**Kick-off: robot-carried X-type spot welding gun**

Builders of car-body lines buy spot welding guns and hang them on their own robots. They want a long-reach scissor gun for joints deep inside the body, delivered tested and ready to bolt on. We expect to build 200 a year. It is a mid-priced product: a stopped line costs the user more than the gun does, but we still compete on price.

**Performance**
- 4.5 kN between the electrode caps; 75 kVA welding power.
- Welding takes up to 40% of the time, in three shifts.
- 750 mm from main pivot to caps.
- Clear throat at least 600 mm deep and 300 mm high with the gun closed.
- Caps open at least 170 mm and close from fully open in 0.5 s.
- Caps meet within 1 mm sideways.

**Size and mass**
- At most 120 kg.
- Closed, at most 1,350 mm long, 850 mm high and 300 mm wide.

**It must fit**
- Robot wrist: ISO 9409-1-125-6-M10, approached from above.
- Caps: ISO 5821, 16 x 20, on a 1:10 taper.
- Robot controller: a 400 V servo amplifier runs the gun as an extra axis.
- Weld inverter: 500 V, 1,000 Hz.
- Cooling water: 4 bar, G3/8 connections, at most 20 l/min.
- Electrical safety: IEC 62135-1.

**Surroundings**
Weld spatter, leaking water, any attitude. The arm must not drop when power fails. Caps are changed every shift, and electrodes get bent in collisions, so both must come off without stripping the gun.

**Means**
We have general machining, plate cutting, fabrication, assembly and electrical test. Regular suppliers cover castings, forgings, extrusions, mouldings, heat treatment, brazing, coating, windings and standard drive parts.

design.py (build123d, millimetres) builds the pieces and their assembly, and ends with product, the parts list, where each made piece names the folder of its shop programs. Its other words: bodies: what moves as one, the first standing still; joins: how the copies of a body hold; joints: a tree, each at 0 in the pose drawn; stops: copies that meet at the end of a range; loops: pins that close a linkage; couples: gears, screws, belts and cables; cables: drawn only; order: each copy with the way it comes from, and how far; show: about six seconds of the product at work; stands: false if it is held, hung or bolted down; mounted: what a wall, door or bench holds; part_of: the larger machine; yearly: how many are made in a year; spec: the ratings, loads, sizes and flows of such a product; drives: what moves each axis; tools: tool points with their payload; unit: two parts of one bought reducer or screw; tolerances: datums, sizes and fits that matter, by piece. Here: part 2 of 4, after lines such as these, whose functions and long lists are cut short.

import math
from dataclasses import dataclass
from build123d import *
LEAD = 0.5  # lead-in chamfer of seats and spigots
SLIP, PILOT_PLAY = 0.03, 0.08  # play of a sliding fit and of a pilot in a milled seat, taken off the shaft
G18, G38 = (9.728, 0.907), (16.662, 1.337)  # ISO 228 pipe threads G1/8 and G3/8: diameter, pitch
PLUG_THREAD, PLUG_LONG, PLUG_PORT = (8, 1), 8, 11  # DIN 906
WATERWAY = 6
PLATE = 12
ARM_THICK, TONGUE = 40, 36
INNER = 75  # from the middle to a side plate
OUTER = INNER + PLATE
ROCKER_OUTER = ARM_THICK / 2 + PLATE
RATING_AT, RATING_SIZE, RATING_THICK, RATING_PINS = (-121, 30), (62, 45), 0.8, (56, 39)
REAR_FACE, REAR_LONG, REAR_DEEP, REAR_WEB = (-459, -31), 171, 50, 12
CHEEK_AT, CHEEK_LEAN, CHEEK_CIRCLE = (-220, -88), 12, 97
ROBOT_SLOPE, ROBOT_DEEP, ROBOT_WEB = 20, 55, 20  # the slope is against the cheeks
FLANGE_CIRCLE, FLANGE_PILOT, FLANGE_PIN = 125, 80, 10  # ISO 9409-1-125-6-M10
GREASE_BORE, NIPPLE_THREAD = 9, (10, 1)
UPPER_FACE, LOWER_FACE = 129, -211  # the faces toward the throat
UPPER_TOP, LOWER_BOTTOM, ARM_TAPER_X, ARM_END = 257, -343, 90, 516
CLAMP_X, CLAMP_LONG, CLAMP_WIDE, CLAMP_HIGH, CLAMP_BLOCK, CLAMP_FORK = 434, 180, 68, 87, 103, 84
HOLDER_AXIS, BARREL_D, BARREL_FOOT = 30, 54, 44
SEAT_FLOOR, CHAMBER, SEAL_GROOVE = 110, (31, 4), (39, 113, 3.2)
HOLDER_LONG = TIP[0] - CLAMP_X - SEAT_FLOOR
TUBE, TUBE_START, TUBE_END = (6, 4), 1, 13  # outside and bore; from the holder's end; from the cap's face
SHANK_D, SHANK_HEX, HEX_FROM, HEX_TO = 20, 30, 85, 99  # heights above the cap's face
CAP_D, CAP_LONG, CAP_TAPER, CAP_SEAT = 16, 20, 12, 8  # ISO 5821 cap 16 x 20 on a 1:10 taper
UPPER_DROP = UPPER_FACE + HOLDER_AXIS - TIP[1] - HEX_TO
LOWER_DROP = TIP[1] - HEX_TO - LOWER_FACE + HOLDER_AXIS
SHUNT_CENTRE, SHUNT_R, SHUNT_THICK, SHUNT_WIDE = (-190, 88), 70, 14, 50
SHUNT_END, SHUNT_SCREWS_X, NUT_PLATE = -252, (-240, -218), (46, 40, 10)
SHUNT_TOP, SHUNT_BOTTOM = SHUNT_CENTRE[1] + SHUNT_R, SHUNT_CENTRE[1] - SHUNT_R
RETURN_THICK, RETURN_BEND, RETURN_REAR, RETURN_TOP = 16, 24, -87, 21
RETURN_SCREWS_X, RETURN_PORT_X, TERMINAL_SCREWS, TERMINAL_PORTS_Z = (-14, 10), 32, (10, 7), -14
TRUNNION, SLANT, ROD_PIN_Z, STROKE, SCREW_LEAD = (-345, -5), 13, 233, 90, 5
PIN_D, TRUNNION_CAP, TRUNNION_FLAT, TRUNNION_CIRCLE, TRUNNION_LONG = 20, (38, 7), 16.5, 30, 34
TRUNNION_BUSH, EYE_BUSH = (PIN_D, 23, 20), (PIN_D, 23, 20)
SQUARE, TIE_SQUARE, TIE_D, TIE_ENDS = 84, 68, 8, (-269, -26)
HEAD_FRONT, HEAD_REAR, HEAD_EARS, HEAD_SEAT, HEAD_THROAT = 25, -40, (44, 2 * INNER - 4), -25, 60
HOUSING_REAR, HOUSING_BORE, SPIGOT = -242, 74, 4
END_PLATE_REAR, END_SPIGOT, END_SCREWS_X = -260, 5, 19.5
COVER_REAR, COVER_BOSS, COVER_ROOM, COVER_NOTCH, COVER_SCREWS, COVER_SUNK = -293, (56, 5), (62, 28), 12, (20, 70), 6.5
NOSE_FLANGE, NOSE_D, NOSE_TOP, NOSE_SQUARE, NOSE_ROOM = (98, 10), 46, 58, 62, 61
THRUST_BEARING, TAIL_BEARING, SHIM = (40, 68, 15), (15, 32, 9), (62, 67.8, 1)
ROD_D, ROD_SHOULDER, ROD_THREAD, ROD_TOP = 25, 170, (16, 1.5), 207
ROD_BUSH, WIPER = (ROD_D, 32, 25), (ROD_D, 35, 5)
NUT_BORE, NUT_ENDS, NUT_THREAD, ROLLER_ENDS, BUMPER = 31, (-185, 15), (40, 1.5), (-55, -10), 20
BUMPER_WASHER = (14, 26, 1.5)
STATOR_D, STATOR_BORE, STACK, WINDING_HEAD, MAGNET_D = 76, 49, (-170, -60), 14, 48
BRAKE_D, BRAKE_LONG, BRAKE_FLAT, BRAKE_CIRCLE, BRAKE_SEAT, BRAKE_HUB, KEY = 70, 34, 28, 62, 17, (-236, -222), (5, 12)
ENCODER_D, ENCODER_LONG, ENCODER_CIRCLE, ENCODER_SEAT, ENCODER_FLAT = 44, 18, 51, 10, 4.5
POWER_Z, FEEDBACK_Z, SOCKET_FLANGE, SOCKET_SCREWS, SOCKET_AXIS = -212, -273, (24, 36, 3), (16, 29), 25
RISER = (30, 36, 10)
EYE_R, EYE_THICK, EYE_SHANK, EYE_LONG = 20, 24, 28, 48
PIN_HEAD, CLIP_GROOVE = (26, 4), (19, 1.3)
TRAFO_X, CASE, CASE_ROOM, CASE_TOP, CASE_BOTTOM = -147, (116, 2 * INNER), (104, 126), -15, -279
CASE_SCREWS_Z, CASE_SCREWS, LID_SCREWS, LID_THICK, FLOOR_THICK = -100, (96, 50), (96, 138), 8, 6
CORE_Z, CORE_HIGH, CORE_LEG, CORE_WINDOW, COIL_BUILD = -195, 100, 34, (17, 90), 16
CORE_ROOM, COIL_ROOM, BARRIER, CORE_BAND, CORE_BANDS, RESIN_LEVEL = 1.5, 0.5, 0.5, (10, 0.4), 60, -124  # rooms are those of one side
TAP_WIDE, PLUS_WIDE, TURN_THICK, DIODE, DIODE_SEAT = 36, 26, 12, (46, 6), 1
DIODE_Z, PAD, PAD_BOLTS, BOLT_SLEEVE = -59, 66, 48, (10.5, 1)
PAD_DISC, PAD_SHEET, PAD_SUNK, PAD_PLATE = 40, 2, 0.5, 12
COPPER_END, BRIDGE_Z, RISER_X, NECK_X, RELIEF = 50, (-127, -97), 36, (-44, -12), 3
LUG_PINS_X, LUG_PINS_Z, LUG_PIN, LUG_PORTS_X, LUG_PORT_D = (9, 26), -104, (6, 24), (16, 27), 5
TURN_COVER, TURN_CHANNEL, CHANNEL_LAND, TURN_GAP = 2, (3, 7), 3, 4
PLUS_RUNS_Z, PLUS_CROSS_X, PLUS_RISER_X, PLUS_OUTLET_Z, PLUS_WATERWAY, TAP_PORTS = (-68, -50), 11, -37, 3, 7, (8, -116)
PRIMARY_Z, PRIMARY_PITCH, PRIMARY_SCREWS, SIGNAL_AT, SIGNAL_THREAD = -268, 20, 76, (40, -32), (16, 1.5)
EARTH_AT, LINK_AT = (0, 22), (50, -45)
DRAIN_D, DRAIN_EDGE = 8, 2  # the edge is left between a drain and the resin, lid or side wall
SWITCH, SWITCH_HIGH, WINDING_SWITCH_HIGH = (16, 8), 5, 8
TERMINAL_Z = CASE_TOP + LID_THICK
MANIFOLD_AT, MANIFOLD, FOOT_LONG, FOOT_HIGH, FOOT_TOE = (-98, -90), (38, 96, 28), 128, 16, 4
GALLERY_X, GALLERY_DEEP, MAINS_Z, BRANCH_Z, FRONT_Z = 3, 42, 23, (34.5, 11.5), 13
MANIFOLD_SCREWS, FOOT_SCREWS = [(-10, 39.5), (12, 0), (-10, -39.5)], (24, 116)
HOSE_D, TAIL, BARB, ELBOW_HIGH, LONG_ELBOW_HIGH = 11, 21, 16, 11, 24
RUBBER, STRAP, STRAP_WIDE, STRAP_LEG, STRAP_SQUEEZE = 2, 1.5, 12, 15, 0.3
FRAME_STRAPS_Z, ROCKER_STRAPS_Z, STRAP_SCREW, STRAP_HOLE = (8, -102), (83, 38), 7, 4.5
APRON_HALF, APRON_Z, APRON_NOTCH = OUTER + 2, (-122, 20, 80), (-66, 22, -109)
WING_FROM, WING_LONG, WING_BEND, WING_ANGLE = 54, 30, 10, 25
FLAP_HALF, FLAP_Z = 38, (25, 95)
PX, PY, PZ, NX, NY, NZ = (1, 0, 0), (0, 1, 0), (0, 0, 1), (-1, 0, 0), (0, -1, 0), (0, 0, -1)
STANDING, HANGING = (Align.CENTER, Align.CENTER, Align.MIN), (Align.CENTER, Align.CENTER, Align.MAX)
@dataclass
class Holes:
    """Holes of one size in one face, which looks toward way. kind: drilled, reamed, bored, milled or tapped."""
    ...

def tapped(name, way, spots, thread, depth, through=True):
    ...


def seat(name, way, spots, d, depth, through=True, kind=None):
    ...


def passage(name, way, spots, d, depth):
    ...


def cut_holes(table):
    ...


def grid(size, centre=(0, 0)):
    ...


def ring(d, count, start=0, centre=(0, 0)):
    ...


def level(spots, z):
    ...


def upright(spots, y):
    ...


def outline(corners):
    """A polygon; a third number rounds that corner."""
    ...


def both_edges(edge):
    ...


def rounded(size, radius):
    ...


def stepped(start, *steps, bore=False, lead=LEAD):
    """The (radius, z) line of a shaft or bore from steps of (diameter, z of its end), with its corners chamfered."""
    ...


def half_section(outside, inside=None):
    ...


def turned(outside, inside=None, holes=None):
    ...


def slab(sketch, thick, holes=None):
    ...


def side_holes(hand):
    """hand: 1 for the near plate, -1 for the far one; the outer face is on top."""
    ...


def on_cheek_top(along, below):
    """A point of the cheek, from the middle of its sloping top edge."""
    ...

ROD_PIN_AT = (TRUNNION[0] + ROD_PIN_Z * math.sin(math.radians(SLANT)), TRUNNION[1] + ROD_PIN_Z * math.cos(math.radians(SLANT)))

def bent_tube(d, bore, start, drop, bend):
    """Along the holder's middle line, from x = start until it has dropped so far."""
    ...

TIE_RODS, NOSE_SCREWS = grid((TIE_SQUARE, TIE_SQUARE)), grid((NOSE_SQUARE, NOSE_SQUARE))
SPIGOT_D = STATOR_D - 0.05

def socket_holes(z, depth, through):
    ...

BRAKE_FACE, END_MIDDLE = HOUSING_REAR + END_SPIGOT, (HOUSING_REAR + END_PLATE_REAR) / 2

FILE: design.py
END_PLATE_HOLES = {
    "bearing": seat("tail bearing seat", PZ, [(0, 0, BRAKE_FACE)], TAIL_BEARING[1], END_SPIGOT + TAIL_BEARING[2] + 0.5, False),
    "shaft": Holes("shaft passage", PZ, [(0, 0, BRAKE_FACE)], 26, BRAKE_FACE - END_PLATE_REAR, "milled"),
    "ties": Holes("tie rods", PZ, level(TIE_RODS, HOUSING_REAR), TIE_D + 0.6, HOUSING_REAR - END_PLATE_REAR),
    "brake": tapped("brake screws", PZ, level(ring(BRAKE_CIRCLE, 3, 60), BRAKE_FACE), 3, 7, False),
    "encoder": tapped("encoder screws", NZ, level(ring(ENCODER_CIRCLE, 2, 90), END_PLATE_REAR), 3, 7, False),
    "cover": tapped("cover screws", NZ, level(grid(COVER_SCREWS), END_PLATE_REAR), 4, 10, False),
    "blanks": tapped("accessory threads", NY, [(s * END_SCREWS_X, -SQUARE / 2, END_MIDDLE) for s in (-1, 1)], 4, 8, False),
}


def make_end_plate():
    with BuildPart() as plate:
        extrude(Plane.XY.offset(END_PLATE_REAR) * rounded((SQUARE, SQUARE), 6), amount=HOUSING_REAR - END_PLATE_REAR)
        with Locations((0, 0, HOUSING_REAR)):
            Cylinder(SPIGOT_D / 2, END_SPIGOT, align=STANDING)
        chamfer(plate.faces().sort_by(Axis.Z)[-1].edges(), LEAD)
        cut_holes(END_PLATE_HOLES)
    return plate.part


COVER_HOLES = {
    "room": Holes("encoder room", PZ, [(0, 0, END_PLATE_REAR)], *COVER_ROOM, "milled", False),
    "screws": Holes("cover screws", NZ, level(grid(COVER_SCREWS), COVER_REAR), 4.5, END_PLATE_REAR - COVER_REAR, counterbore=(8, COVER_SUNK)),
    **socket_holes(FEEDBACK_Z, 7, False),
}


def cover_outline():
    with BuildSketch() as sketch:
        Rectangle(SQUARE, SQUARE)
        with Locations(*TIE_RODS):
            Circle(COVER_NOTCH, mode=Mode.SUBTRACT)
    return sketch.sketch


def make_encoder_cover():
    with BuildPart() as cover:
        extrude(Plane.XY.offset(COVER_REAR) * cover_outline(), amount=END_PLATE_REAR - COVER_REAR)
        with Locations((0, 0, COVER_REAR)):
            Cylinder(COVER_BOSS[0] / 2, COVER_BOSS[1], align=HANGING)
        cut_holes(COVER_HOLES)
    return cover.part


BEARINGS_FRONT, NOSE_FACE = HEAD_SEAT + 2 * THRUST_BEARING[2], HEAD_FRONT + NOSE_FLANGE[1]
NOSE_END = BEARINGS_FRONT + SHIM[2]
NOSE = stepped(NOSE_END, (THRUST_BEARING[1] - 0.05, HEAD_FRONT), (NOSE_FLANGE[0], NOSE_FACE), (NOSE_D, NOSE_TOP))
NOSE_BORE = stepped(NOSE_END, (NOSE_ROOM, HEAD_FRONT), (ROD_D + 2, NOSE_TOP - WIPER[2] - ROD_BUSH[2]),
                    (ROD_BUSH[1], NOSE_TOP - WIPER[2]), (WIPER[1], NOSE_TOP), bore=True)
NOSE_HOLES = {"screws": Holes("nose screws", PZ, level(NOSE_SCREWS, NOSE_FACE), 6.6, NOSE_FLANGE[1])}


def make_cylinder_nose():
    with BuildPart() as nose:
        revolve(half_section(NOSE, NOSE_BORE), Axis.Z)
        Box(SQUARE, SQUARE, NOSE_TOP, align=STANDING, mode=Mode.INTERSECT)
        cut_holes(NOSE_HOLES)
    return nose.part


TIE_ROD, TIE_THREAD = stepped(TIE_ENDS[0], (TIE_D, TIE_ENDS[1]), lead=0.8), 18
BUMPER_Z = ROLLER_ENDS[0] - STROKE - BUMPER_WASHER[2] - BUMPER
SHAFT_TAIL, TAIL_SEAT_END = END_PLATE_REAR - ENCODER_LONG, HOUSING_REAR - TAIL_BEARING[2] - 2
PLUG_D = NUT_BORE - SLIP  # it slides in on retaining compound, and is turned until the pin's holes meet
ROTOR_SHAFT = stepped(SHAFT_TAIL, (ENCODER_SEAT, TAIL_SEAT_END), (TAIL_BEARING[0], HOUSING_REAR), (BRAKE_SEAT, BRAKE_HUB[1]),
                      (20, NUT_ENDS[0] - 4), (THRUST_BEARING[0] - 1, NUT_ENDS[0]), (PLUG_D, BUMPER_Z))
KEY_Z, KEY_FLOOR = sum(BRAKE_HUB) / 2 - 1, BRAKE_SEAT / 2 - 3  # DIN 6885 keyway 5 x 3
ROTOR_PIN_Z, ROTOR_PIN = (NUT_ENDS[0] + STACK[0]) / 2, (6, NUT_THREAD[0])


def cross_pin_hole(d):
    return {"pin": Holes("spring pin", PX, [(d / 2, 0, ROTOR_PIN_Z)], ROTOR_PIN[0], d)}


ROTOR_HOLES = {**cross_pin_hole(PLUG_D), "hub": tapped("encoder hub screw", NZ, [(0, 0, SHAFT_TAIL)], 4, 11, False)}


def make_tie_rod():
    return turned(TIE_ROD)


def keyway():
    with BuildSketch(Plane.YZ.offset(KEY_FLOOR)) as sketch:
        with Locations((0, KEY_Z)):
            SlotOverall(KEY[1], KEY[0], rotation=90)
    return sketch.sketch


def make_rotor_shaft():
    with BuildPart() as shaft:
        revolve(half_section(ROTOR_SHAFT), Axis.Z)
        extrude(keyway(), amount=KEY[0], mode=Mode.SUBTRACT)
        with Locations((ENCODER_FLAT, 0, SHAFT_TAIL)):  # flat for the encoder
            Box(ENCODER_SEAT, ENCODER_SEAT, ENCODER_LONG + 2, align=(Align.MIN, Align.CENTER, Align.MIN), mode=Mode.SUBTRACT)
        cut_holes(ROTOR_HOLES)
    return shaft.part


RISER_HOLES = {"leads": Holes("socket leads", PZ, [(0, 0, RISER[2])], 14, RISER[2]),
               "screws": Holes("socket screws", PZ, level(grid(SOCKET_SCREWS), RISER[2]), 3.4, RISER[2])}


def make_socket_riser():
    return slab(rounded(RISER, 3), RISER[2], RISER_HOLES)


TRUNNION_PIN = stepped(-TRUNNION_LONG, (PIN_D - SLIP, 0), (TRUNNION_CAP[0], TRUNNION_CAP[1]))
TRUNNION_HOLES = {"screws": Holes("cap screws", PZ, level(ring(TRUNNION_CIRCLE, 4, 45), TRUNNION_CAP[1]), 5.5, TRUNNION_CAP[1]),
                  "jacks": tapped("jacking threads", PZ, level(ring(TRUNNION_CIRCLE, 2), TRUNNION_CAP[1]), 5, TRUNNION_CAP[1]),
                  "centre": passage("centre hole", PZ, [(0, 0, TRUNNION_CAP[1])], 2.5, 3)}


def make_trunnion_pin():
    with BuildPart() as pin:
        revolve(half_section(TRUNNION_PIN), Axis.Z)
        split(bisect_by=Plane.XZ.offset(-TRUNNION_FLAT))
        cut_holes(TRUNNION_HOLES)
    return pin.part


CLIP_Z = -ARM_THICK - 0.2 - CLIP_GROOVE[1]
ROD_PIN = stepped(CLIP_Z - 3, (PIN_D - SLIP, 0), PIN_HEAD)


def make_rod_pin():
    with BuildPart() as pin:
        revolve(half_section(ROD_PIN), Axis.Z)
        with BuildSketch(Plane.XY.offset(CLIP_Z)):  # DIN 471 groove
            Circle(PIN_D)
            Circle(CLIP_GROOVE[0] / 2, mode=Mode.SUBTRACT)
        extrude(amount=CLIP_GROOVE[1], mode=Mode.SUBTRACT)
    return pin.part


EYE_HOLES = {"bush": seat("bush seat", PZ, [(0, 0, EYE_THICK / 2)], EYE_BUSH[1], EYE_THICK),
             "rod": tapped("rod thread", NY, [(0, -EYE_LONG, 0)], ROD_THREAD, 25, False)}


def eye_outline():
    with BuildSketch() as sketch:
        Circle(EYE_R)
        Rectangle(EYE_SHANK, EYE_LONG, align=(Align.CENTER, Align.MAX))
        fillet([v for v in sketch.vertices() if -EYE_R < v.Y < -1], 12)
    return sketch.sketch


def make_rod_eye():
    with BuildPart() as eye:
        extrude(eye_outline(), amount=EYE_THICK / 2, both=True)
        cut_holes(EYE_HOLES)
    return eye.part


# ---------------------------------------------------------------- transformer

PRIMARY_PINS = [(k * PRIMARY_PITCH, PRIMARY_Z) for k in (-1, 0, 1)]
PLUS_INLET = (-COPPER_END, 0, PLUS_RUNS_Z[0])
TAP_PORT_SPOTS = [(-COPPER_END, s * TAP_PORTS[0], TAP_PORTS[1]) for s in (1, -1)]
END_WALL, SIDE_WALL = (CASE[0] - CASE_ROOM[0]) / 2, (CASE[1] - CASE_ROOM[1]) / 2
DRAINS = grid((CASE_ROOM[1] - DRAIN_D - 2 * DRAIN_EDGE, CASE_TOP - RESIN_LEVEL - DRAIN_D - 2 * DRAIN_EDGE), (0, (CASE_TOP + RESIN_LEVEL) / 2))
CASE_HOLES = {
    **{side: tapped("mounting screws", way, upright(grid(CASE_SCREWS, (0, CASE_SCREWS_Z)), way[1] * INNER), 8, SIDE_WALL + 3)
       for side, way in (("near", NY), ("far", PY))},
    "lid": tapped("lid screws", PZ, level(grid(LID_SCREWS), CASE_TOP), 5, 10, False),
    "floor": tapped("floor screws", NZ, level(grid(LID_SCREWS), CASE_BOTTOM), 5, 12, False),
    "water": Holes("water fittings", NX, [(-CASE[0] / 2, y, z) for _, y, z in (PLUS_INLET, *TAP_PORT_SPOTS)], 13, END_WALL),  # they drain the room over the resin too
    **{side: Holes("drains", way, [(way[0] * CASE[0] / 2, y, z) for y, z in DRAINS], DRAIN_D, END_WALL + 1)
       for side, way in (("rear", NX), ("front", PX))},  # in every corner of the room over the resin, so that it drains in any attitude
    "link": tapped("earth link", PX, [(CASE[0] / 2, *LINK_AT)], 5, END_WALL),
    "signal": tapped("signal socket", NX, [(-CASE[0] / 2, *SIGNAL_AT)], SIGNAL_THREAD, END_WALL),
    "primary": Holes("primary contacts", PY, upright(PRIMARY_PINS, INNER), 12, SIDE_WALL),
    "socket": tapped("primary socket screws", PY, upright(ring(PRIMARY_SCREWS, 2, 0, (0, PRIMARY_Z)), INNER), 4, SIDE_WALL),
}


def make_transformer_case():
    with BuildPart() as case:
        with BuildSketch(Plane.XY.offset(CASE_BOTTOM)):
            RectangleRounded(*CASE, 3)
            RectangleRounded(*CASE_ROOM, 3, mode=Mode.SUBTRACT)
        extrude(amount=CASE_TOP - CASE_BOTTOM)
        cut_holes(CASE_HOLES)
    return case.part


FLOOR_HOLES = {"screws": Holes("floor screws", NZ, level(grid(LID_SCREWS), 0), 5.5, FLOOR_THICK, mouth=11.2),
               "earth": tapped("earth screw", PZ, level([EARTH_AT], FLOOR_THICK), 5, FLOOR_THICK)}


def make_transformer_floor():
    return slab(rounded(CASE, 3), FLOOR_THICK, FLOOR_HOLES)


LID_GAP, LID_CORNER = 0.7, 1.6
LID_HALF = [(-CASE[0] / 2, 0), (NECK_X[0] - LID_GAP, 0), (NECK_X[0] - LID_GAP, PLUS_WIDE / 2 + LID_GAP, LID_CORNER),
            (NECK_X[1] + LID_GAP, PLUS_WIDE / 2 + LID_GAP, LID_CORNER), (NECK_X[1] + LID_GAP, 0), (RISER_X - LID_GAP, 0),
            (RISER_X - LID_GAP, TAP_WIDE / 2 + LID_GAP, LID_CORNER), (COPPER_END + LID_GAP, TAP_WIDE / 2 + LID_GAP, LID_CORNER),
            (COPPER_END + LID_GAP, 0), (CASE[0] / 2, 0), (CASE[0] / 2, INNER - LID_GAP, 3), (-CASE[0] / 2, INNER - LID_GAP, 3)]
LID_HOLES = {"screws": Holes("lid screws", PZ, level(grid(LID_SCREWS)[:2], LID_THICK), 5.5, LID_THICK)}


def make_transformer_lid():
    return slab(outline(LID_HALF), LID_THICK, LID_HOLES)


PAD_TOP, PAD_BOTTOM, TURN_INSIDE = DIODE_Z + PAD / 2, DIODE_Z - PAD / 2, CORE_LEG / 2 + 1.5
TURN_BOTTOM, PAD_SCREWS = CORE_Z - CORE_HIGH / 2, grid((PAD_BOLTS, PAD_BOLTS), (0, DIODE_Z))
LUG_BOTTOM = BRIDGE_Z[0] - 7
SECONDARY = [(PAD / 2, BRIDGE_Z[1], 3), (TURN_GAP / 2, BRIDGE_Z[1], 3), (TURN_GAP / 2, LUG_BOTTOM, 3), (TURN_INSIDE, LUG_BOTTOM, 3),
             (TURN_INSIDE, TURN_BOTTOM - 1.5, 3), (-TURN_INSIDE, TURN_BOTTOM - 1.5, 3), (-TURN_INSIDE, LUG_BOTTOM, 3),
             (-TURN_GAP / 2, LUG_BOTTOM, 3), (-TURN_GAP / 2, PAD_BOTTOM, 3), (PAD / 2, PAD_BOTTOM, 3), (PAD / 2, PAD_TOP, 3), (-PAD / 2, PAD_TOP, 3),
             (-PAD / 2, TURN_BOTTOM - COIL_BUILD, 16), (PAD / 2, TURN_BOTTOM - COIL_BUILD, 16)]
LUG_PINS, LUG_PORTS = [(x, LUG_PINS_Z) for x in LUG_PINS_X], [(x, TAP_PORTS[1]) for x in LUG_PORTS_X]
TURN_BASE, LUG_PIN_HOLE = TURN_THICK - TURN_COVER, LUG_PIN[0] + 0.1


def turn_bolts(thick):
    return {"bolts": Holes("rectifier bolts", PZ, level(PAD_SCREWS, thick), 11, thick),
            "lug": Holes("locating pins", PZ, level(LUG_PINS, thick), LUG_PIN_HOLE, thick)}


SECONDARY_HOLES = {**turn_bolts(TURN_BASE), "water": Holes("water ports", PZ, level(LUG_PORTS, TURN_BASE), LUG_PORT_D, TURN_BASE)}
SECONDARY_COVER_HOLES = turn_bolts(TURN_COVER)


def turn_channel():
    """The water runs from the lug round the turn's inner side, six times to and fro behind the diode, and back along the outer side."""
    land = CHANNEL_LAND + TURN_CHANNEL[0] / 2
    inner, outer, bend = TURN_INSIDE + land, PAD / 2 - land, COIL_BUILD - land
    pitch, low, start = outer - inner, TURN_BOTTOM - COIL_BUILD + land, BRIDGE_Z[0] - 2
    runs = [(k - 2.5) * pitch for k in range(6)]
    jog, upper, lower = outer + runs[0], PAD_TOP - land - 1.5 * pitch, PAD_BOTTOM + land + pitch / 2
    with BuildLine() as path:
        FilletPolyline(LUG_PORTS[0], (inner, start), (inner, low + pitch), (-inner, low + pitch), (-inner, BRIDGE_Z[0]),
                       (runs[1], BRIDGE_Z[0] + jog), (runs[1], upper), radius=bend - pitch)
        for k in range(1, 5):
            end, other = (upper, lower) if k % 2 else (lower, upper)
            RadiusArc((runs[k], end), (runs[k + 1], end), pitch / 2 if k % 2 else -pitch / 2)
            if k < 4:
                Line((runs[k + 1], end), (runs[k + 1], other))
        FilletPolyline((runs[5], lower), (runs[5], PAD_TOP - land), (runs[0], PAD_TOP - land), (runs[0], upper - pitch), radius=pitch)
        FilletPolyline((runs[0], upper - pitch), (runs[0], BRIDGE_Z[0] + jog + pitch / 2), (-outer, BRIDGE_Z[0] + pitch / 2), (-outer, low), (outer, low),
                       (outer, start), LUG_PORTS[1], radius=bend)
    return path.wire()


def make_secondary_turn():
    with BuildPart() as turn:
        extrude(outline(SECONDARY), amount=TURN_BASE)
        with BuildSketch(Plane.XY.offset(TURN_BASE)):
            make_face(turn_channel().offset_2d(TURN_CHANNEL[0] / 2).edges())
        extrude(amount=-TURN_CHANNEL[1], mode=Mode.SUBTRACT)
        cut_holes(SECONDARY_HOLES)
    return turn.part


def make_secondary_cover():
    return slab(outline(SECONDARY), TURN_COVER, SECONDARY_COVER_HOLES)


TAP_FRONT = RETURN_REAR - TRAFO_X
CENTRE_TAP = [(-COPPER_END, BRIDGE_Z[0]), (COPPER_END, BRIDGE_Z[0], 3), (COPPER_END, TERMINAL_Z + 5, 4.5), (TAP_FRONT, TERMINAL_Z + 5),
              (TAP_FRONT, RETURN_TOP), (RISER_X, RETURN_TOP), (RISER_X, BRIDGE_Z[1], 6.5), (-COPPER_END, BRIDGE_Z[1])]
TAP_RELIEFS = {1: (-COPPER_END, 1), -1: (-1, RISER_X - 1)}  # on each side, where that turn's other leg passes


def tap_face_holes(side):
    """side: 1 for the near turn's face, -1 for the far one's. Three of the four ports end in the far row of passages."""
    way, face = (0, 0, side), side * TAP_WIDE / 2
    depths = [TAP_WIDE / 2 + row * TAP_PORTS[0] + 4 for row in (-1, side)]
    return [Holes("locating pins", way, [(side * x, z, face) for x, z in LUG_PINS], LUG_PIN_HOLE, TAP_WIDE),
            *[passage("water port", way, [(side * x, z, face)], LUG_PORT_D, depth) for (x, z), depth in zip(LUG_PORTS, depths)]]


TAP_INLET, TAP_OUTLET = [(x, z, y) for x, y, z in TAP_PORT_SPOTS]
TAP_LINK = (COPPER_END, TAP_PORTS[1], -TAP_PORTS[0])
TAP_JIG_HOLES = {  # the water passes the near turn, the link and the far turn, one after the other
    "terminal": tapped("terminal screws", PX, [(TAP_FRONT, TERMINAL_SCREWS[1], s * TERMINAL_SCREWS[0]) for s in (-1, 1)], 8, TAP_FRONT - RISER_X),
    "earth": tapped("earth link", PY, [((RISER_X + TAP_FRONT) / 2, RETURN_TOP, 0)], 5, 13, False),
    "inlet": passage("passage to the near turn", NX, [TAP_INLET], WATERWAY, COPPER_END + LUG_PORTS_X[0]),
    "link": passage("passage from turn to turn", PX, [TAP_LINK], WATERWAY, COPPER_END + LUG_PORTS_X[0]),
    "outlet": passage("passage from the far turn", NX, [TAP_OUTLET], WATERWAY, COPPER_END - LUG_PORTS_X[1]),
    "ports": tapped("hose ports", NX, [TAP_INLET, TAP_OUTLET], G18, 9, False),
    "plug": tapped("plug", PX, [TAP_LINK], PLUG_THREAD, PLUG_PORT, False),
}


def tap_relief(side):
    start, end = TAP_RELIEFS[side]
    return outline([(start, BRIDGE_Z[0] - 8), (end, BRIDGE_Z[0] - 8), (end, BRIDGE_Z[1] + 12), (start, BRIDGE_Z[1] + 12)])


def make_centre_tap():
    with BuildPart() as tap:
        extrude(outline(CENTRE_TAP), amount=TAP_WIDE / 2, both=True)
        for side in TAP_RELIEFS:
            extrude(Plane.XY.offset(side * TAP_WIDE / 2) * tap_relief(side), amount=-side * RELIEF, mode=Mode.SUBTRACT)
            cut_holes(dict(enumerate(tap_face_holes(side))))
        cut_holes(TAP_JIG_HOLES)
    return tap.part


PLUS_PLATE = [(-COPPER_END, PAD_BOTTOM), (PAD / 2, PAD_BOTTOM, 3), (PAD / 2, PAD_TOP, 3), (NECK_X[1], PAD_TOP, 4.5),
              (NECK_X[1], SHUNT_BOTTOM, 3), (SHUNT_END - TRAFO_X, SHUNT_BOTTOM), (SHUNT_END - TRAFO_X, TERMINAL_Z + 5),
              (NECK_X[0], TERMINAL_Z + 5, 4.5), (NECK_X[0], PAD_TOP, 4.5), (-COPPER_END, PAD_TOP)]
PLUS_HOLES = {"bolts": Holes("rectifier bolts", PZ, level(PAD_SCREWS, PLUS_WIDE / 2), 11, PLUS_WIDE),
              **{side: Holes("diode seat", way, [(0, DIODE_Z, way[2] * PLUS_WIDE / 2)], DIODE[0] + 0.3, DIODE_SEAT, "milled", False)
                 for side, way in (("near", PZ), ("far", NZ))}}
PLUS_MOUTHS = {"cross": (NY, (PLUS_CROSS_X, PAD_BOTTOM, 0), WATERWAY, PLUS_RUNS_Z[1] - PAD_BOTTOM),
               "upper run": (PX, (PAD / 2, PLUS_RUNS_Z[1], 0), PLUS_WATERWAY, PAD / 2 - PLUS_RISER_X),
               "riser": (PY, (PLUS_RISER_X, SHUNT_BOTTOM, 0), PLUS_WATERWAY - 0.1, SHUNT_BOTTOM - PLUS_RUNS_Z[1] + 1)}
PLUS_OUTLET = (PLUS_RISER_X, PLUS_OUTLET_Z, PLUS_WIDE / 2)
PLUS_JIG_HOLES = {  # the water passes twice between the diodes, then rises through the neck to the shunt's end
    "shunt": Holes("shunt screws", PY, [(x - TRAFO_X, SHUNT_BOTTOM, 0) for x in SHUNT_SCREWS_X], 11, SHUNT_BOTTOM - TERMINAL_Z - 5),
    "lower run": passage("lower run", NX, [(-COPPER_END, PLUS_RUNS_Z[0], 0)], PLUS_WATERWAY, COPPER_END + PLUS_CROSS_X + 2),
    **{name: passage(name, way, [spot], d, depth) for name, (way, spot, d, depth) in PLUS_MOUTHS.items()},
    "outlet bore": passage("outlet bore", PZ, [PLUS_OUTLET], WATERWAY, PLUS_WIDE / 2),
    "inlet": tapped("hose port", NX, [(-COPPER_END, PLUS_RUNS_Z[0], 0)], G18, 9, False),
    "outlet": tapped("hose port", PZ, [PLUS_OUTLET], G18, 9, False),
    **{name + " plug": tapped("plug", way, [spot], PLUG_THREAD, PLUG_PORT, False) for name, (way, spot, *_) in PLUS_MOUTHS.items()},
}


def make_plus_plate():
    with BuildPart() as plate:
        extrude(outline(PLUS_PLATE), amount=PLUS_WIDE / 2, both=True)
        cut_holes(PLUS_HOLES)
        cut_holes(PLUS_JIG_HOLES)
    return plate.part


PRESSURE_HOLES = {"bolts": Holes("rectifier bolts", PZ, level(grid((PAD_BOLTS, PAD_BOLTS)), PAD_PLATE), 8.6, PAD_PLATE),
                  "pad": Holes("seat of the pad", NZ, [(0, 0, 0)], PAD_DISC + 0.3, PAD_SUNK, "milled", False)}
TURN_FACE = TAP_WIDE / 2 + TURN_THICK
SLEEVE_END = TURN_FACE + 1


def make_rectifier_pad():
    """Smaller than the diode, so that the bolts' force enters over the wafer and bends no copper."""
    with BuildPart() as pad:
        Cylinder(PAD_DISC / 2, PAD_SHEET, align=STANDING)
    return pad.part


def make_rectifier_sleeve():
    d, wall = BOLT_SLEEVE
    return turned(stepped(-SLEEVE_END, (d, SLEEVE_END), lead=0), stepped(-SLEEVE_END, (d - 2 * wall, SLEEVE_END), bore=True, lead=0))


def make_pressure_plate():
    return slab(rounded((PAD, PAD), 3), PAD_PLATE, PRESSURE_HOLES)


COIL_BORE, BARRIER_CORNER = (CORE_LEG + 2 * COIL_ROOM, CORE_HIGH + 2 * COIL_ROOM), 1.6
COIL_SIZE = (CORE_LEG + 2 * (COIL_BUILD - COIL_ROOM), CORE_HIGH + 2 * (COIL_BUILD - COIL_ROOM))


def barrier_window():
    return Pos(0, CORE_Z) * rounded(COIL_BORE, BARRIER_CORNER)


def make_coil_barrier():
    """It lies between a primary coil and a secondary turn, and stands out beyond both."""
    with BuildPart() as barrier:
        extrude(Pos(0, CORE_Z) * rounded((COIL_SIZE[0] + 2, COIL_SIZE[1] + 3), 10), amount=BARRIER)
        extrude(barrier_window(), amount=BARRIER, mode=Mode.SUBTRACT)
    return barrier.part


# ---------------------------------------------------------------- manifold and guards

MANIFOLD_AXIS = MANIFOLD[2] / 2
MANIFOLD_HOLES = {  # the upper gallery supplies, the lower one returns
    "screws": Holes("mounting screws", PZ, level(MANIFOLD_SCREWS, MANIFOLD[2]), 5.5, MANIFOLD[2], counterbore=(9.5, 5.5)),
    **{name: passage("gallery", way, [(GALLERY_X, way[1] * MANIFOLD[1] / 2, MANIFOLD_AXIS)], 8.8, GALLERY_DEEP)
       for name, way in (("supply", PY), ("return", NY))},
    "mains": tapped("main ports", NX, [(-MANIFOLD[0] / 2, s * MAINS_Z, MANIFOLD_AXIS) for s in (1, -1)], G38, 12, False),
    "main bores": passage("main bores", NX, [(-MANIFOLD[0] / 2, s * MAINS_Z, MANIFOLD_AXIS) for s in (1, -1)], 10, MANIFOLD[0] / 2 + GALLERY_X),
    "branches": tapped("branch ports", PX, [(MANIFOLD[0] / 2, z, MANIFOLD_AXIS) for z in (*BRANCH_Z, -BRANCH_Z[1], -BRANCH_Z[0])], G18, 9, False),
    "front": tapped("front ports", PZ, [(GALLERY_X, s * FRONT_Z, MANIFOLD[2]) for s in (1, -1)], G18, 9, False),
    **{name: tapped("end port", way, [(GALLERY_X, way[1] * MANIFOLD[1] / 2, MANIFOLD_AXIS)], G18, 8.5, False)
       for name, way in (("top", PY), ("bottom", NY))},
}
MANIFOLD_HOLES["branch bores"] = passage("branch bores", PX, MANIFOLD_HOLES["branches"].spots, WATERWAY, MANIFOLD[0] / 2 - GALLERY_X)
MANIFOLD_HOLES["front bores"] = passage("front bores", PZ, MANIFOLD_HOLES["front"].spots, WATERWAY, MANIFOLD_AXIS)
FOOT_HOLES = {"plate": Holes("foot screws", PZ, level(grid(FOOT_SCREWS), FOOT_TOE), 5.5, FOOT_TOE),
              "manifold": tapped("manifold screws", PZ, level(MANIFOLD_SCREWS, FOOT_HIGH), 5, FOOT_HIGH)}


def make_manifold():
    return slab(rounded(MANIFOLD, 4), MANIFOLD[2], MANIFOLD_HOLES)


def make_manifold_foot():
    with BuildPart() as foot:
        Box(MANIFOLD[0], FOOT_LONG, FOOT_TOE, align=STANDING)
        Box(MANIFOLD[0], MANIFOLD[1] + 2, FOOT_HIGH, align=STANDING)
        cut_holes(FOOT_HOLES)
    return foot.part


def strap(half):
    """A U that lies over a guard and grips two plates; z = 0 is their front edge."""
    with BuildPart() as part:
        with BuildSketch(Plane.XZ):
            for grow, mode in ((STRAP, Mode.ADD), (0, Mode.SUBTRACT)):
                side, top = half + grow, RUBBER - STRAP_SQUEEZE + grow
                add(outline([(side, RUBBER - STRAP_LEG), (side, top, STRAP + grow), (-side, top, STRAP + grow), (-side, RUBBER - STRAP_LEG)]), mode=mode)
        extrude(amount=STRAP_WIDE / 2, both=True)
        with Locations(Plane((0, 0, -STRAP_SCREW), z_dir=PX)):
            Hole(STRAP_HOLE / 2)
    return part.part


def make_frame_strap():
    return strap(OUTER)


def make_rocker_strap():
    return strap(ROCKER_OUTER)


def notched_edge(half, start, end, straps, plates):
    """The edge of a guard, which the legs of its straps pass and keep from sliding."""
    notch = ((half, -1), (plates - 2, -1), (plates - 2, 1), (half, 1))
    return [(half, start), *[(y, z + way * (STRAP_WIDE / 2 + 0.2)) for z in sorted(straps) for y, way in notch], (half, end)]


APRON = [(APRON_NOTCH[0], APRON_Z[0]), (APRON_NOTCH[0], APRON_NOTCH[2], 3), (APRON_NOTCH[1], APRON_NOTCH[2], 3), (APRON_NOTCH[1], APRON_Z[0]),
         *both_edges([*notched_edge(APRON_HALF, *APRON_Z[:2], FRAME_STRAPS_Z, OUTER), (WING_FROM - 3, APRON_Z[1]),
                      (WING_FROM - 3, APRON_Z[1] + 4), (WING_FROM, APRON_Z[1] + 4), (WING_FROM, APRON_Z[2])])]
WING = [(0, APRON_Z[1] + 4), (WING_LONG, APRON_Z[2] - 12), (WING_LONG, APRON_Z[2]), (0, APRON_Z[2])]


def make_spatter_apron():
    with BuildPart() as apron:
        hinge = Axis((WING_FROM, 0, -WING_BEND), PY)
        with BuildSketch(Plane.YZ.offset(WING_FROM)):  # the wings curl back round the rocker
            with Locations((WING[0][1], 0)):
                Rectangle(APRON_Z[2] - WING[0][1], RUBBER, align=Align.MIN)
        revolve(axis=hinge, revolution_arc=WING_ANGLE)
        extrude((Pos(WING_FROM, 0, 0) * outline(WING)).rotate(hinge, WING_ANGLE), amount=RUBBER)
        mirror(about=Plane.YZ)
        extrude(outline(APRON), amount=RUBBER)
    return apron.part


def make_spatter_flap():
    return slab(outline(both_edges(notched_edge(FLAP_HALF, *FLAP_Z, ROCKER_STRAPS_Z, ROCKER_OUTER))), RUBBER)


# ---------------------------------------------------------------- standard parts

SCREW_HEAD = {3: (5.5, 2.5), 4: (7, 3), 5: (8.5, 4), 6: (10, 5), 8: (13, 6), 10: (16, 8), 12: (18, 10)}  # diameter, key
SUNK_HEAD = {5: (11.2, 3), 8: (17.9, 5)}
WASHER = {8: (8.4, 16, 1.6), 10: (10.5, 20, 2), 12: (13, 29, 3)}  # the M12 is a conical spring washer, tightened flat
NUT = {8: (13, 6.8), 12: (18, 10.8), 16: (24, 8)}  # across flats, height; the M16 is a thin nut
DOWELS = {"Frame dowel": (6, 20), "Flange dowel": (FLANGE_PIN, 24), "Clamp dowel": (6, 60), "Spacer dowel": (8, 24), "Rocker dowel": (8, 60), "Arm dowel": (8, 80)}
DISC_SPRING = (8.4, 18, 2, 2.4)  # bore, outside, thickness, height as tightened; 2.6 high when free


def hexagon(flats, z):
    with BuildSketch(Plane.XY.offset(z)) as sketch:
        RegularPolygon(flats / 2, 6, major_radius=False)
    return sketch.sketch


def socketed(line, key, deep):
    with BuildPart() as part:
        revolve(half_section(line), Axis.Z)
        extrude(hexagon(key, line[-1][1]), amount=-deep, mode=Mode.SUBTRACT)
    return part.part


def make_cap_screw(d, long):
    head, key = SCREW_HEAD[d]
    return socketed([(d / 2 - 0.4, -long), (d / 2, 0.4 - long), (d / 2, 0), (head / 2, 0), (head / 2, 0.9 * d), (head / 2 - 0.1 * d, d)], key, 0.55 * d)


def make_sunk_screw(d, long):
    head, key = SUNK_HEAD[d]
    return socketed([(d / 2 - 0.4, -long), (d / 2, 0.4 - long), (d / 2, (d - head) / 2), (head / 2, 0)], key, 0.4 * d)


def make_button_screw(long):
    return socketed([(1.6, -long), (2, 0.4 - long), (2, 0), (3.8, 0), (3.8, 0.4), (3.1, 1.3), (1.7, 2.2)], 2.5, 1.3)


def make_ring(bore, d, long, lead=0.3):
    return turned(stepped(0, (d, long), lead=lead), stepped(0, (bore, long), bore=True, lead=0))


def make_washer(d):
    return make_ring(*WASHER[d], lead=0)

def make_nut(d):
    flats, high = NUT[d]
    with BuildPart() as nut:
        revolve(half_section(stepped(0, (1.2 * flats, high), lead=0.1 * flats), [(d / 2, 0), (d / 2, high)]), Axis.Z)
        extrude(hexagon(flats, 0), amount=high, mode=Mode.INTERSECT)
    return nut.part


def make_hexagon_screw(d, long):
    flats, high = NUT[d][0], 5.3
    head = stepped(0, (1.155 * flats, high), lead=0.8)
    with BuildPart() as screw:
        revolve(half_section([(d / 2 - 0.6, -long), (d / 2, 0.6 - long), (d / 2, 0), *head]), Axis.Z)
        extrude(hexagon(flats, -long), amount=long + high, mode=Mode.INTERSECT)
    return screw.part


def make_dowel(d, long):
    return turned(stepped(0, (d, long), lead=0.1 * d))


def make_spring_pin(d, long):
    """As it is squeezed in its hole."""
    with BuildPart() as pin:
        revolve(half_section(stepped(0, (d, long), lead=0.1 * d), [(0.3 * d, 0), (0.3 * d, long)]), Axis.Z)
        Box(0.1 * d, d, long, align=(Align.CENTER, Align.MIN, Align.MIN), mode=Mode.SUBTRACT)
    return pin.part


def make_set_screw(d, long):
    return socketed(stepped(-long, (d, 0), lead=0.15 * d), d / 2, d / 2)


def make_disc_spring():
    bore, d, thick, high = DISC_SPRING
    return turned([(d / 2, 0), (d / 2, thick)], [(bore / 2, high - thick), (bore / 2, high)])


def make_grooved_pin():
    return turned([(0.8, -6), (1, -5.4), (1, 0), (1.75, 0), (1.4, 0.8), (0.6, 1.2)])


def make_o_ring(bore, cord):
    with BuildPart() as seal:
        Torus((bore + cord) / 2, cord / 2)
    return seal.part


def make_lip_seal(shaft, d, wide):
    """The lip is drawn free, inside the shaft's diameter."""
    return turned(stepped(0, (d, wide), lead=0.3), [(shaft / 2 + 0.5, 0), (shaft / 2 - 0.5, wide / 2), (shaft / 2 + 0.5, wide)])


def make_circlip():
    with BuildPart() as clip:
        with BuildSketch():
            with Locations((0, 0.5)):
                Circle(CLIP_GROOVE[0] / 2 + 2.1)
            with Locations((0, -11)):
                RectangleRounded(11.6, 5, 1)
            Circle(CLIP_GROOVE[0] / 2, mode=Mode.SUBTRACT)
            Rectangle(3.6, PIN_D, align=(Align.CENTER, Align.MAX), mode=Mode.SUBTRACT)
            with Locations((-3.8, -11), (3.8, -11)):
                Circle(1, mode=Mode.SUBTRACT)
        extrude(amount=1.2)
    return clip.part


def fitting(line, bore, flats, high):
    """A turned fitting with a hexagon that stands on z = 0."""
    with BuildPart() as part:
        revolve(half_section(line), Axis.Z)
        extrude(hexagon(flats, 0), amount=high)
        Hole(bore / 2)
    return part.part


def make_grease_nipple():
    return fitting([(NIPPLE_THREAD[0] / 2, -5.5), (NIPPLE_THREAD[0] / 2, 3), (2.4, 6), (3.25, 8), (2.2, 10.5)], 2, 11, 3)


def make_flanged_bush():
    bore, d, long = TRUNNION_BUSH
    return turned(stepped(-long, (d, 0), (30, 1.5), lead=0.3), [(bore / 2, -long), (bore / 2, 1.5)])


def make_key():
    with BuildPart() as key:
        extrude(keyway(), amount=KEY[0])
    return key.part


# ---------------------------------------------------------------- bought units of the cylinder

def races(bearing, parting):
    """Inner and outer ring; balls and cage are left out"""
    bore, d, wide = bearing
    return make_ring(bore, parting - 0.3, wide, 0), make_ring(parting + 0.3, d, wide)


LOCK_NUT = (58, 9)


def make_lock_nut():
    d, high = LOCK_NUT
    with BuildPart() as nut:
        revolve(half_section([(25, 0), (d / 2, 2.3), (d / 2, high)], [(NUT_THREAD[0] / 2, 0), (NUT_THREAD[0] / 2, high)]), Axis.Z)
        with PolarLocations(d / 2, 4):
            Box(5, 6, high, align=STANDING, mode=Mode.SUBTRACT)
    return nut.part


def make_roller_nut():
    """Ordered with its shoulder, lock nut thread and cross hole; rollers and their threads are left out"""
    return turned(stepped(NUT_ENDS[0], (NUT_THREAD[0], HEAD_SEAT - 6), (MAGNET_D, HEAD_SEAT), (NUT_THREAD[0], NUT_ENDS[1])),
                  stepped(NUT_ENDS[0], (NUT_BORE, NUT_ENDS[1]), bore=True), cross_pin_hole(NUT_THREAD[0]))


def make_roller_rod():
    return turned(stepped(ROLLER_ENDS[0], (NUT_BORE - 0.1, ROLLER_ENDS[1]), (ROD_D - SLIP, ROD_SHOULDER), (ROD_THREAD[0], ROD_TOP)))


def make_stator():
    return turned(stepped(STACK[0] - WINDING_HEAD, (STATOR_D - 6, STACK[0]), (STATOR_D - 0.05, STACK[1]), (STATOR_D - 6, STACK[1] + WINDING_HEAD)),
                  stepped(STACK[0] - WINDING_HEAD, (STATOR_BORE + 3, STACK[0]), (STATOR_BORE, STACK[1]), (STATOR_BORE + 3, STACK[1] + WINDING_HEAD), bore=True))


BRAKE_TOP, BRAKE_HUB_D = BRAKE_FACE + BRAKE_LONG, 30
BRAKE_HOLES = {"screws": Holes("brake screws", PZ, level(ring(BRAKE_CIRCLE, 3, 60), BRAKE_TOP), 3.4, BRAKE_LONG)}
ENCODER_EAR, ENCODER_HUB_D, ENCODER_HUB_END = 3, 16, 4
ENCODER_HOLES = {"screws": Holes("encoder screws", NZ, level(ring(ENCODER_CIRCLE, 2, 90), END_PLATE_REAR - ENCODER_EAR), 3.4, ENCODER_EAR)}


def make_brake():
    with BuildPart() as brake:
        revolve(half_section(stepped(BRAKE_FACE, (BRAKE_D, BRAKE_TOP)),
                             stepped(BRAKE_FACE, (BRAKE_HUB_D + 0.6, BRAKE_HUB[1] + 0.5), (24, BRAKE_TOP), bore=True)), Axis.Z)
        split(bisect_by=Plane.YZ.offset(BRAKE_FLAT), keep=Keep.BOTTOM)  # flat where the leads leave
        cut_holes(BRAKE_HOLES)
    return brake.part


def make_brake_hub():
    """Keyed, and shut in between the shaft's shoulder and the tail bearing."""
    with BuildPart() as hub:
        revolve(half_section(stepped(HOUSING_REAR + 0.1, (23, BRAKE_HUB[0]), (BRAKE_HUB_D, BRAKE_HUB[1]), lead=1.3)), Axis.Z)
        with BuildSketch(Plane.XY.offset(HOUSING_REAR)):
            Circle((BRAKE_SEAT + SLIP) / 2)
            Rectangle(BRAKE_SEAT / 2 + 2.3, KEY[0] + SLIP, align=(Align.MIN, Align.CENTER))
        extrude(amount=BRAKE_LONG, mode=Mode.SUBTRACT)
    return hub.part


def make_encoder():
    with BuildPart() as encoder:
        with Locations((0, 0, END_PLATE_REAR)):
            Cylinder(ENCODER_D / 2, ENCODER_LONG, align=HANGING)
        with BuildSketch(Plane.XY.offset(END_PLATE_REAR)):
            SlotCenterToCenter(ENCODER_CIRCLE, 8, rotation=90)
        extrude(amount=-ENCODER_EAR)
        Hole(ENCODER_HUB_D / 2 + 0.3, depth=-SHAFT_TAIL + 1)
        cut_holes(ENCODER_HOLES)
    return encoder.part


def make_encoder_hub():
    with BuildPart() as hub:
        with BuildSketch(Plane.XY.offset(SHAFT_TAIL)) as bore:
            Circle((ENCODER_SEAT + SLIP) / 2)
            with Locations((ENCODER_FLAT + SLIP, 0)):
                Rectangle(ENCODER_SEAT, ENCODER_SEAT, align=(Align.MIN, Align.CENTER), mode=Mode.SUBTRACT)
        revolve(half_section(stepped(SHAFT_TAIL - ENCODER_HUB_END, (ENCODER_HUB_D, END_PLATE_REAR - 1))), Axis.Z)
        extrude(bore.sketch, amount=ENCODER_LONG, mode=Mode.SUBTRACT)
        cut_holes({"screw": Holes("hub screw", PZ, [(0, 0, SHAFT_TAIL)], 4.5, ENCODER_HUB_END)})
    return hub.part


SOCKET_D, SOCKET_MOUTH, DUST_CAP = 22, 33, (23.5, 27, 16)
SOCKET_HOLES = {"screws": Holes("socket screws", PZ, level(grid(SOCKET_SCREWS), SOCKET_FLANGE[2]), 3.4, SOCKET_FLANGE[2])}


def make_angled_socket():
    with BuildPart() as socket:
        with BuildLine() as path:
            Polyline((0, 0, 0), (0, 0, SOCKET_AXIS), (SOCKET_MOUTH - 1, 0, SOCKET_AXIS))
        with BuildSketch():
            Circle(SOCKET_D / 2)
        sweep(path=path.line, transition=Transition.RIGHT)
        extrude(rounded(SOCKET_FLANGE, 3), amount=SOCKET_FLANGE[2])
        with BuildSketch(Plane.XY.offset(SOCKET_FLANGE[2] + 2)):  # swivel ring
            Circle(SOCKET_D / 2 + 0.8)
        extrude(amount=5)
        cut_holes({**SOCKET_HOLES, "leads": passage("lead room", NZ, [(0, 0, 0)], 14, 16),
                   "contacts": passage("contact room", PX, [(SOCKET_MOUTH - 1, 0, SOCKET_AXIS)], 18, 12)})
    return socket.part


def make_dust_cap():
    d, rim, long = DUST_CAP
    return turned([(d / 2, 2 - long), (d / 2 + 0.5, 0), (rim / 2, 0), (rim / 2, 2)],
                  [(SOCKET_D / 2 - 0.04, 2 - long), (SOCKET_D / 2 - 0.04, -1), (0, -1), (0, 2)])


# ---------------------------------------------------------------- bought parts of the weld circuit and its cooling

CORE_WIDE, CORE_DEEP, CORE_CORNER = CASE_ROOM[0] - 2 * CORE_ROOM, CASE_ROOM[1] / 2 - CORE_ROOM, 4
MIDDLE_COIL, OUTER_COIL = TAP_WIDE - 2 * (BARRIER + COIL_ROOM), CORE_WINDOW[1] / 2 - TURN_FACE - BARRIER - 2 * COIL_ROOM


def make_core():
    """One E of the shell core, with its legs toward y = 0"""
    with BuildPart() as core:
        with BuildSketch(Plane.XY.offset(CORE_Z)):
            add(outline([(-CORE_WIDE / 2, 0), (CORE_WIDE / 2, 0), (CORE_WIDE / 2, CORE_DEEP, CORE_CORNER), (-CORE_WIDE / 2, CORE_DEEP, CORE_CORNER)]))
            with Locations(*ring(CORE_LEG + CORE_WINDOW[0], 2)):
                Rectangle(*CORE_WINDOW, mode=Mode.SUBTRACT)
        extrude(amount=CORE_HIGH / 2, both=True)
    return core.part


def make_core_band():
    """It draws the two E together; its seal is left out"""
    wide, thick = CORE_BAND
    with BuildPart() as band:
        with BuildSketch():
            RectangleRounded(CORE_WIDE + 2 * thick, 2 * (CORE_DEEP + thick), CORE_CORNER + thick)
            RectangleRounded(CORE_WIDE, 2 * CORE_DEEP, CORE_CORNER, mode=Mode.SUBTRACT)
        extrude(amount=wide / 2, both=True)
    return band.part


def make_primary_coil(thick):
    """A pancake with two tabs for the bus wires"""
    with BuildPart() as coil:
        with BuildSketch():
            with Locations((0, CORE_Z)):
                RectangleRounded(*COIL_SIZE, 10)
                Rectangle(*COIL_BORE, mode=Mode.SUBTRACT)
            with Locations(*PRIMARY_PINS[::2]):
                Circle(5.5)
                Rectangle(11, 12, align=(Align.CENTER, Align.MIN))
                Circle(3.2, mode=Mode.SUBTRACT)
        extrude(amount=thick)
    return coil.part


def make_current_coil():
    neck = (NECK_X[1] - NECK_X[0] + 0.1, PLUS_WIDE + 0.1)
    with BuildPart() as coil:
        with BuildSketch():
            RectangleRounded(neck[0] + 10, neck[1] + 10, 5)
            Rectangle(*neck, mode=Mode.SUBTRACT)
        extrude(amount=5)
    return coil.part


def make_thermal_switch(high):
    return slab(rounded(SWITCH, 2), high)


PRIMARY_FLANGE = 4
PRIMARY_HOLES = {"screws": Holes("socket screws", PZ, level(ring(PRIMARY_SCREWS, 2), PRIMARY_FLANGE), 4.5, PRIMARY_FLANGE)}


def make_primary_socket():
    pins = [(x, 0) for x, _ in PRIMARY_PINS]
    with BuildPart() as socket:
        extrude(rounded((PRIMARY_SCREWS + 12, 20), 3), amount=PRIMARY_FLANGE)
        extrude(rounded((3 * PRIMARY_PITCH + 4, 20), 3), amount=26)
        with Locations(*pins):
            Cylinder(5.9, SIDE_WALL, align=HANGING)
        cut_holes({**PRIMARY_HOLES, "plug": passage("contacts", PZ, level(pins, 26), 10, 20),
                   "wires": passage("wire barrels", NZ, level(pins, -SIDE_WALL), 6.4, 10)})
    return socket.part


def make_signal_socket():
    return fitting(stepped(-9, (SIGNAL_THREAD[0], 0), (14, 12)), 8, 19, 4)


def make_earth_lug():
    with BuildPart() as lug:
        with BuildSketch():
            SlotCenterPoint((0, -4), (0, 0), 10)
            Circle(2.65, mode=Mode.SUBTRACT)
        extrude(amount=1)
        with BuildSketch(Plane.XZ.offset(8)):
            with Locations((0, 4.2)):
                Circle(4)
                Circle(3.1, mode=Mode.SUBTRACT)
        extrude(amount=8)
    return lug.part


SHUNT_HOLES = {"screws": Holes("shunt screws", PZ, [(x, 0, SHUNT_THICK) for x in SHUNT_SCREWS_X], 11, SHUNT_THICK)}


def make_shunt_end():
    """The foils are press-welded to a block at each end; between them they bend freely."""
    return slab(outline([(SHUNT_END, -SHUNT_WIDE / 2), (SHUNT_CENTRE[0], -SHUNT_WIDE / 2), (SHUNT_CENTRE[0], SHUNT_WIDE / 2), (SHUNT_END, SHUNT_WIDE / 2)]),
                SHUNT_THICK, SHUNT_HOLES)


def make_electrode_cap():
    with BuildPart() as cap:
        with BuildSketch(Plane.XZ):
            with BuildLine():
                floor, mouth = CAP_LONG - CAP_SEAT - 2.5, CAP_TAPER / 2
                Polyline((3, 0), (0, 0), (0, floor - 1.5), (mouth - (CAP_LONG - floor) / 20, floor), (mouth, CAP_LONG), (CAP_D / 2, CAP_LONG), (CAP_D / 2, 8))
                TangentArc((CAP_D / 2, 8), (3, 0), tangent=(0, -1))
            make_face()
        revolve(axis=Axis.Z)
    return cap.part


def make_water_tube(drop, bend):
    """It follows the holder's bore, and its end is cut at 45 degrees, so that the cap can't shut it."""
    reach = drop + HEX_TO - TUBE_END
    with BuildPart() as tube:
        add(bent_tube(*TUBE, TUBE_START, reach, bend))
        with Locations(Pos(HOLDER_LONG, 0, TUBE[0] / 2 - reach) * Rot(0, 45, 0)):
            Box(2 * TUBE[0], 2 * TUBE[0], TUBE[0], align=HANGING, mode=Mode.SUBTRACT)
    return tube.part


def tube_length(drop, bend):
    return math.floor(HOLDER_LONG - TUBE_START + drop + HEX_TO - TUBE_END - (2 - math.pi / 2) * bend)


PORT_THREAD, BARB_D, BARB_BORE = 7, 7, 4.5


def make_hose_tail():
    return fitting(stepped(-PORT_THREAD, (G18[0], 0), (9, TAIL), (BARB_D, TAIL + BARB)), BARB_BORE, 12, 7)


def elbow(body, high):
    """A body on a pipe thread; the tail swivels on it, and points along x, high above the port."""
    with BuildPart() as part:
        add(body)
        with Locations(Plane.YZ.shift_origin((0, 0, high))):
            add(turned(stepped(0, (9, TAIL), (BARB_D, TAIL + BARB))))
            add(slab(hexagon(10, 10), 5))
        cut_holes({"port": passage("port", NZ, [(0, 0, -PORT_THREAD)], 6, PORT_THREAD + high + 3),
                   "tail": passage("tail", PX, [(TAIL + BARB, 0, high)], BARB_BORE, TAIL + BARB)})
    return part.part


def make_hose_elbow():
    with BuildPart() as body:
        revolve(half_section(stepped(-PORT_THREAD, (G18[0], 0), (10, ELBOW_HIGH))), Axis.Z)
        extrude(hexagon(12, 0), amount=4.5)
        with Locations((0, 0, ELBOW_HIGH)):
            Box(11, 11, 11)
    return elbow(body.part, ELBOW_HIGH)


def make_long_hose_elbow():
    """A banjo: its hollow bolt is tightened from the end with a hexagon key, while the tail stands still."""
    high = LONG_ELBOW_HIGH
    return elbow(socketed(stepped(-PORT_THREAD, (G18[0], 0), (10, high - 6), (14, high + 6), (13, high + 10)), 5, 5), high)


def make_ferrule():
    return turned(stepped(TAIL, (HOSE_D + 2, TAIL + 6)), stepped(TAIL, (BARB_D, TAIL + 1), (HOSE_D, TAIL + 6), bore=True, lead=0))


MAIN_HEX, MAIN_LONG = 9, 18


def make_main_nipple():
    return fitting(stepped(-10, (G38[0], MAIN_LONG)), 10, 19, MAIN_HEX)


def make_main_cap():
    return turned(stepped(MAIN_HEX + 1, (G38[0] + 3, MAIN_LONG + 2)),
                  [(G38[0] / 2, MAIN_HEX + 1), (G38[0] / 2, MAIN_LONG), (0, MAIN_LONG), (0, MAIN_LONG + 2)])


def make_plug(d, long):
    return socketed(stepped(-long, (d, 0)), d / 2, long / 2)


def make_cable_tie(span, wide):
    """Round a row of hoses whose outer middles are span apart along x."""
    with BuildPart() as tie:
        with BuildSketch():
            SlotOverall(span + wide + 2.6, wide + 2.6)
            SlotOverall(span + wide, wide, mode=Mode.SUBTRACT)
        extrude(amount=2.4, both=True)
        with Locations((span / 2, wide / 2 + 0.5, 0)):
            Box(7, 5, 7, align=(Align.CENTER, Align.MIN, Align.CENTER))
    return tie.part


# ---------------------------------------------------------------- places

GUN, FLIP = Pos(0, 0, -LOWER_BOTTOM), Rot(180, 0, 0)


def across(y, frame=GUN):
    """For a piece that is built lying down: its underside at y, its top toward the near side."""
    return frame * Pos(0, y, 0) * Rot(90, 0, 0)


def facing(frame, spot, way, x=None):
    return frame * Location(Plane(spot, x_dir=x, z_dir=way))


def before(frame, holes, lift=0):
    """A place over each hole, looking out of it."""
    return [facing(frame, spot, holes.way) * Pos(0, 0, lift) for spot in holes.spots]


def behind(frame, holes, lift=0):
    """A place under each through hole, looking out of its far end."""
    return [place * FLIP * Pos(0, 0, lift) for place in before(frame, holes, -holes.depth)]


def lifted(places, lift):
    return [place * Pos(0, 0, lift) for place in places]


def on_washers(places, d):
    return lifted(places, WASHER[d][2])


SIDES = {1: across(-INNER), -1: GUN * Pos(0, INNER, 0) * Rot(-90, 0, 0)}


def on_sides(holes, lift=0):
    return [place for hand, side in SIDES.items() for place in before(side, side_holes(hand)[holes], lift)]


NEAR, MIDDLE = SIDES[1], across(0)
CHEEKS = [across(y) * Pos(*CHEEK_AT) * Rot(0, 0, CHEEK_LEAN) for y in (-OUTER, OUTER + PLATE)]
ROBOT = CHEEKS[0] * Pos(*on_cheek_top(0, -ROBOT_WEB), -OUTER) * Rot(0, 0, ROBOT_SLOPE) * Rot(-90, 0, 0)
REAR = GUN * Pos(REAR_FACE[0], 0, REAR_FACE[1]) * Rot(0, -90, 0)
ROCKERS = [across(-ARM_THICK / 2), across(ROCKER_OUTER)]
ENDS = [MIDDLE, MIDDLE * FLIP]
CLAMPS = [GUN * Pos(CLAMP_X, 0, UPPER_FACE), GUN * Pos(CLAMP_X, 0, LOWER_FACE) * FLIP]
HOLDERS = [clamp * Pos(SEAT_FLOOR, 0, HOLDER_AXIS) for clamp in CLAMPS]
NIPPLES = [facing(place, (0, 0, 0), PX, PZ) for place in HOLDERS]
TIPS = [place * Pos(HOLDER_LONG, 0, -drop - HEX_TO) for place, drop in zip(HOLDERS, (UPPER_DROP, LOWER_DROP))]
CYLINDER = GUN * Pos(TRUNNION[0], 0, TRUNNION[1]) * Rot(0, SLANT, 0)
EYE = across(0, CYLINDER * Pos(0, 0, ROD_PIN_Z))
ROD_PIN_PLACE = ROCKERS[0] * Pos(*ROD_PIN_AT)
TRUNNIONS = [side * Pos(TRUNNION[0], hand * TRUNNION[1], PLATE) * Rot(0, 0, 90 - 90 * hand) for hand, side in SIDES.items()]
RISER_PLACE = facing(CYLINDER, (SQUARE / 2, 0, POWER_Z), PX, PZ)
SOCKETS = [RISER_PLACE * Pos(0, 0, RISER[2]), facing(CYLINDER, (SQUARE / 2, 0, FEEDBACK_Z), PX, NZ)]
TRAFO = GUN * Pos(TRAFO_X, 0, 0)
TRAFO_HALVES, TRAFO_MIDDLE = [TRAFO, TRAFO * Rot(0, 0, 180)], across(0, TRAFO)
FLOOR = TRAFO * Pos(0, 0, CASE_BOTTOM - FLOOR_THICK)
LIDS = [TRAFO * Pos(0, 0, CASE_TOP), TRAFO * Pos(0, 0, TERMINAL_Z) * FLIP]
PRIMARY = facing(TRAFO, (0, INNER, PRIMARY_Z), PY, PX)
SIGNAL = before(TRAFO, CASE_HOLES["signal"])[0]
EARTHS = [FLOOR * Pos(*EARTH_AT, FLOOR_THICK) * Rot(0, 0, 180), facing(TRAFO_MIDDLE, TAP_JIG_HOLES["earth"].spots[0], PY, NX),
          facing(TRAFO, CASE_HOLES["link"].spots[0], PX, NY)]
EARTH_WAY = [(0, INNER - 2, PRIMARY_Z), (0, INNER - 14, PRIMARY_Z), (0, EARTH_AT[1] + 17, CASE_BOTTOM + 4.2), (0, EARTH_AT[1] + 9, CASE_BOTTOM + 4.2)]
FOOT = NEAR * Pos(*MANIFOLD_AT, PLATE)
BLOCK = FOOT * Pos(0, 0, FOOT_HIGH)
RATING = NEAR * Pos(*RATING_AT, PLATE)


def in_stack(y, z=0):
    """Both places of a layer of the rectifier stack, y from its middle."""
    return [across(-y, half) * Pos(0, z) for half in TRAFO_HALVES]


def in_front(x, z):
    return facing(GUN, (x, 0, z), PX, PY)


def arm_layer(z, near, far):
    return [across(y) * Pos(0, z) for y in (-near, far)]
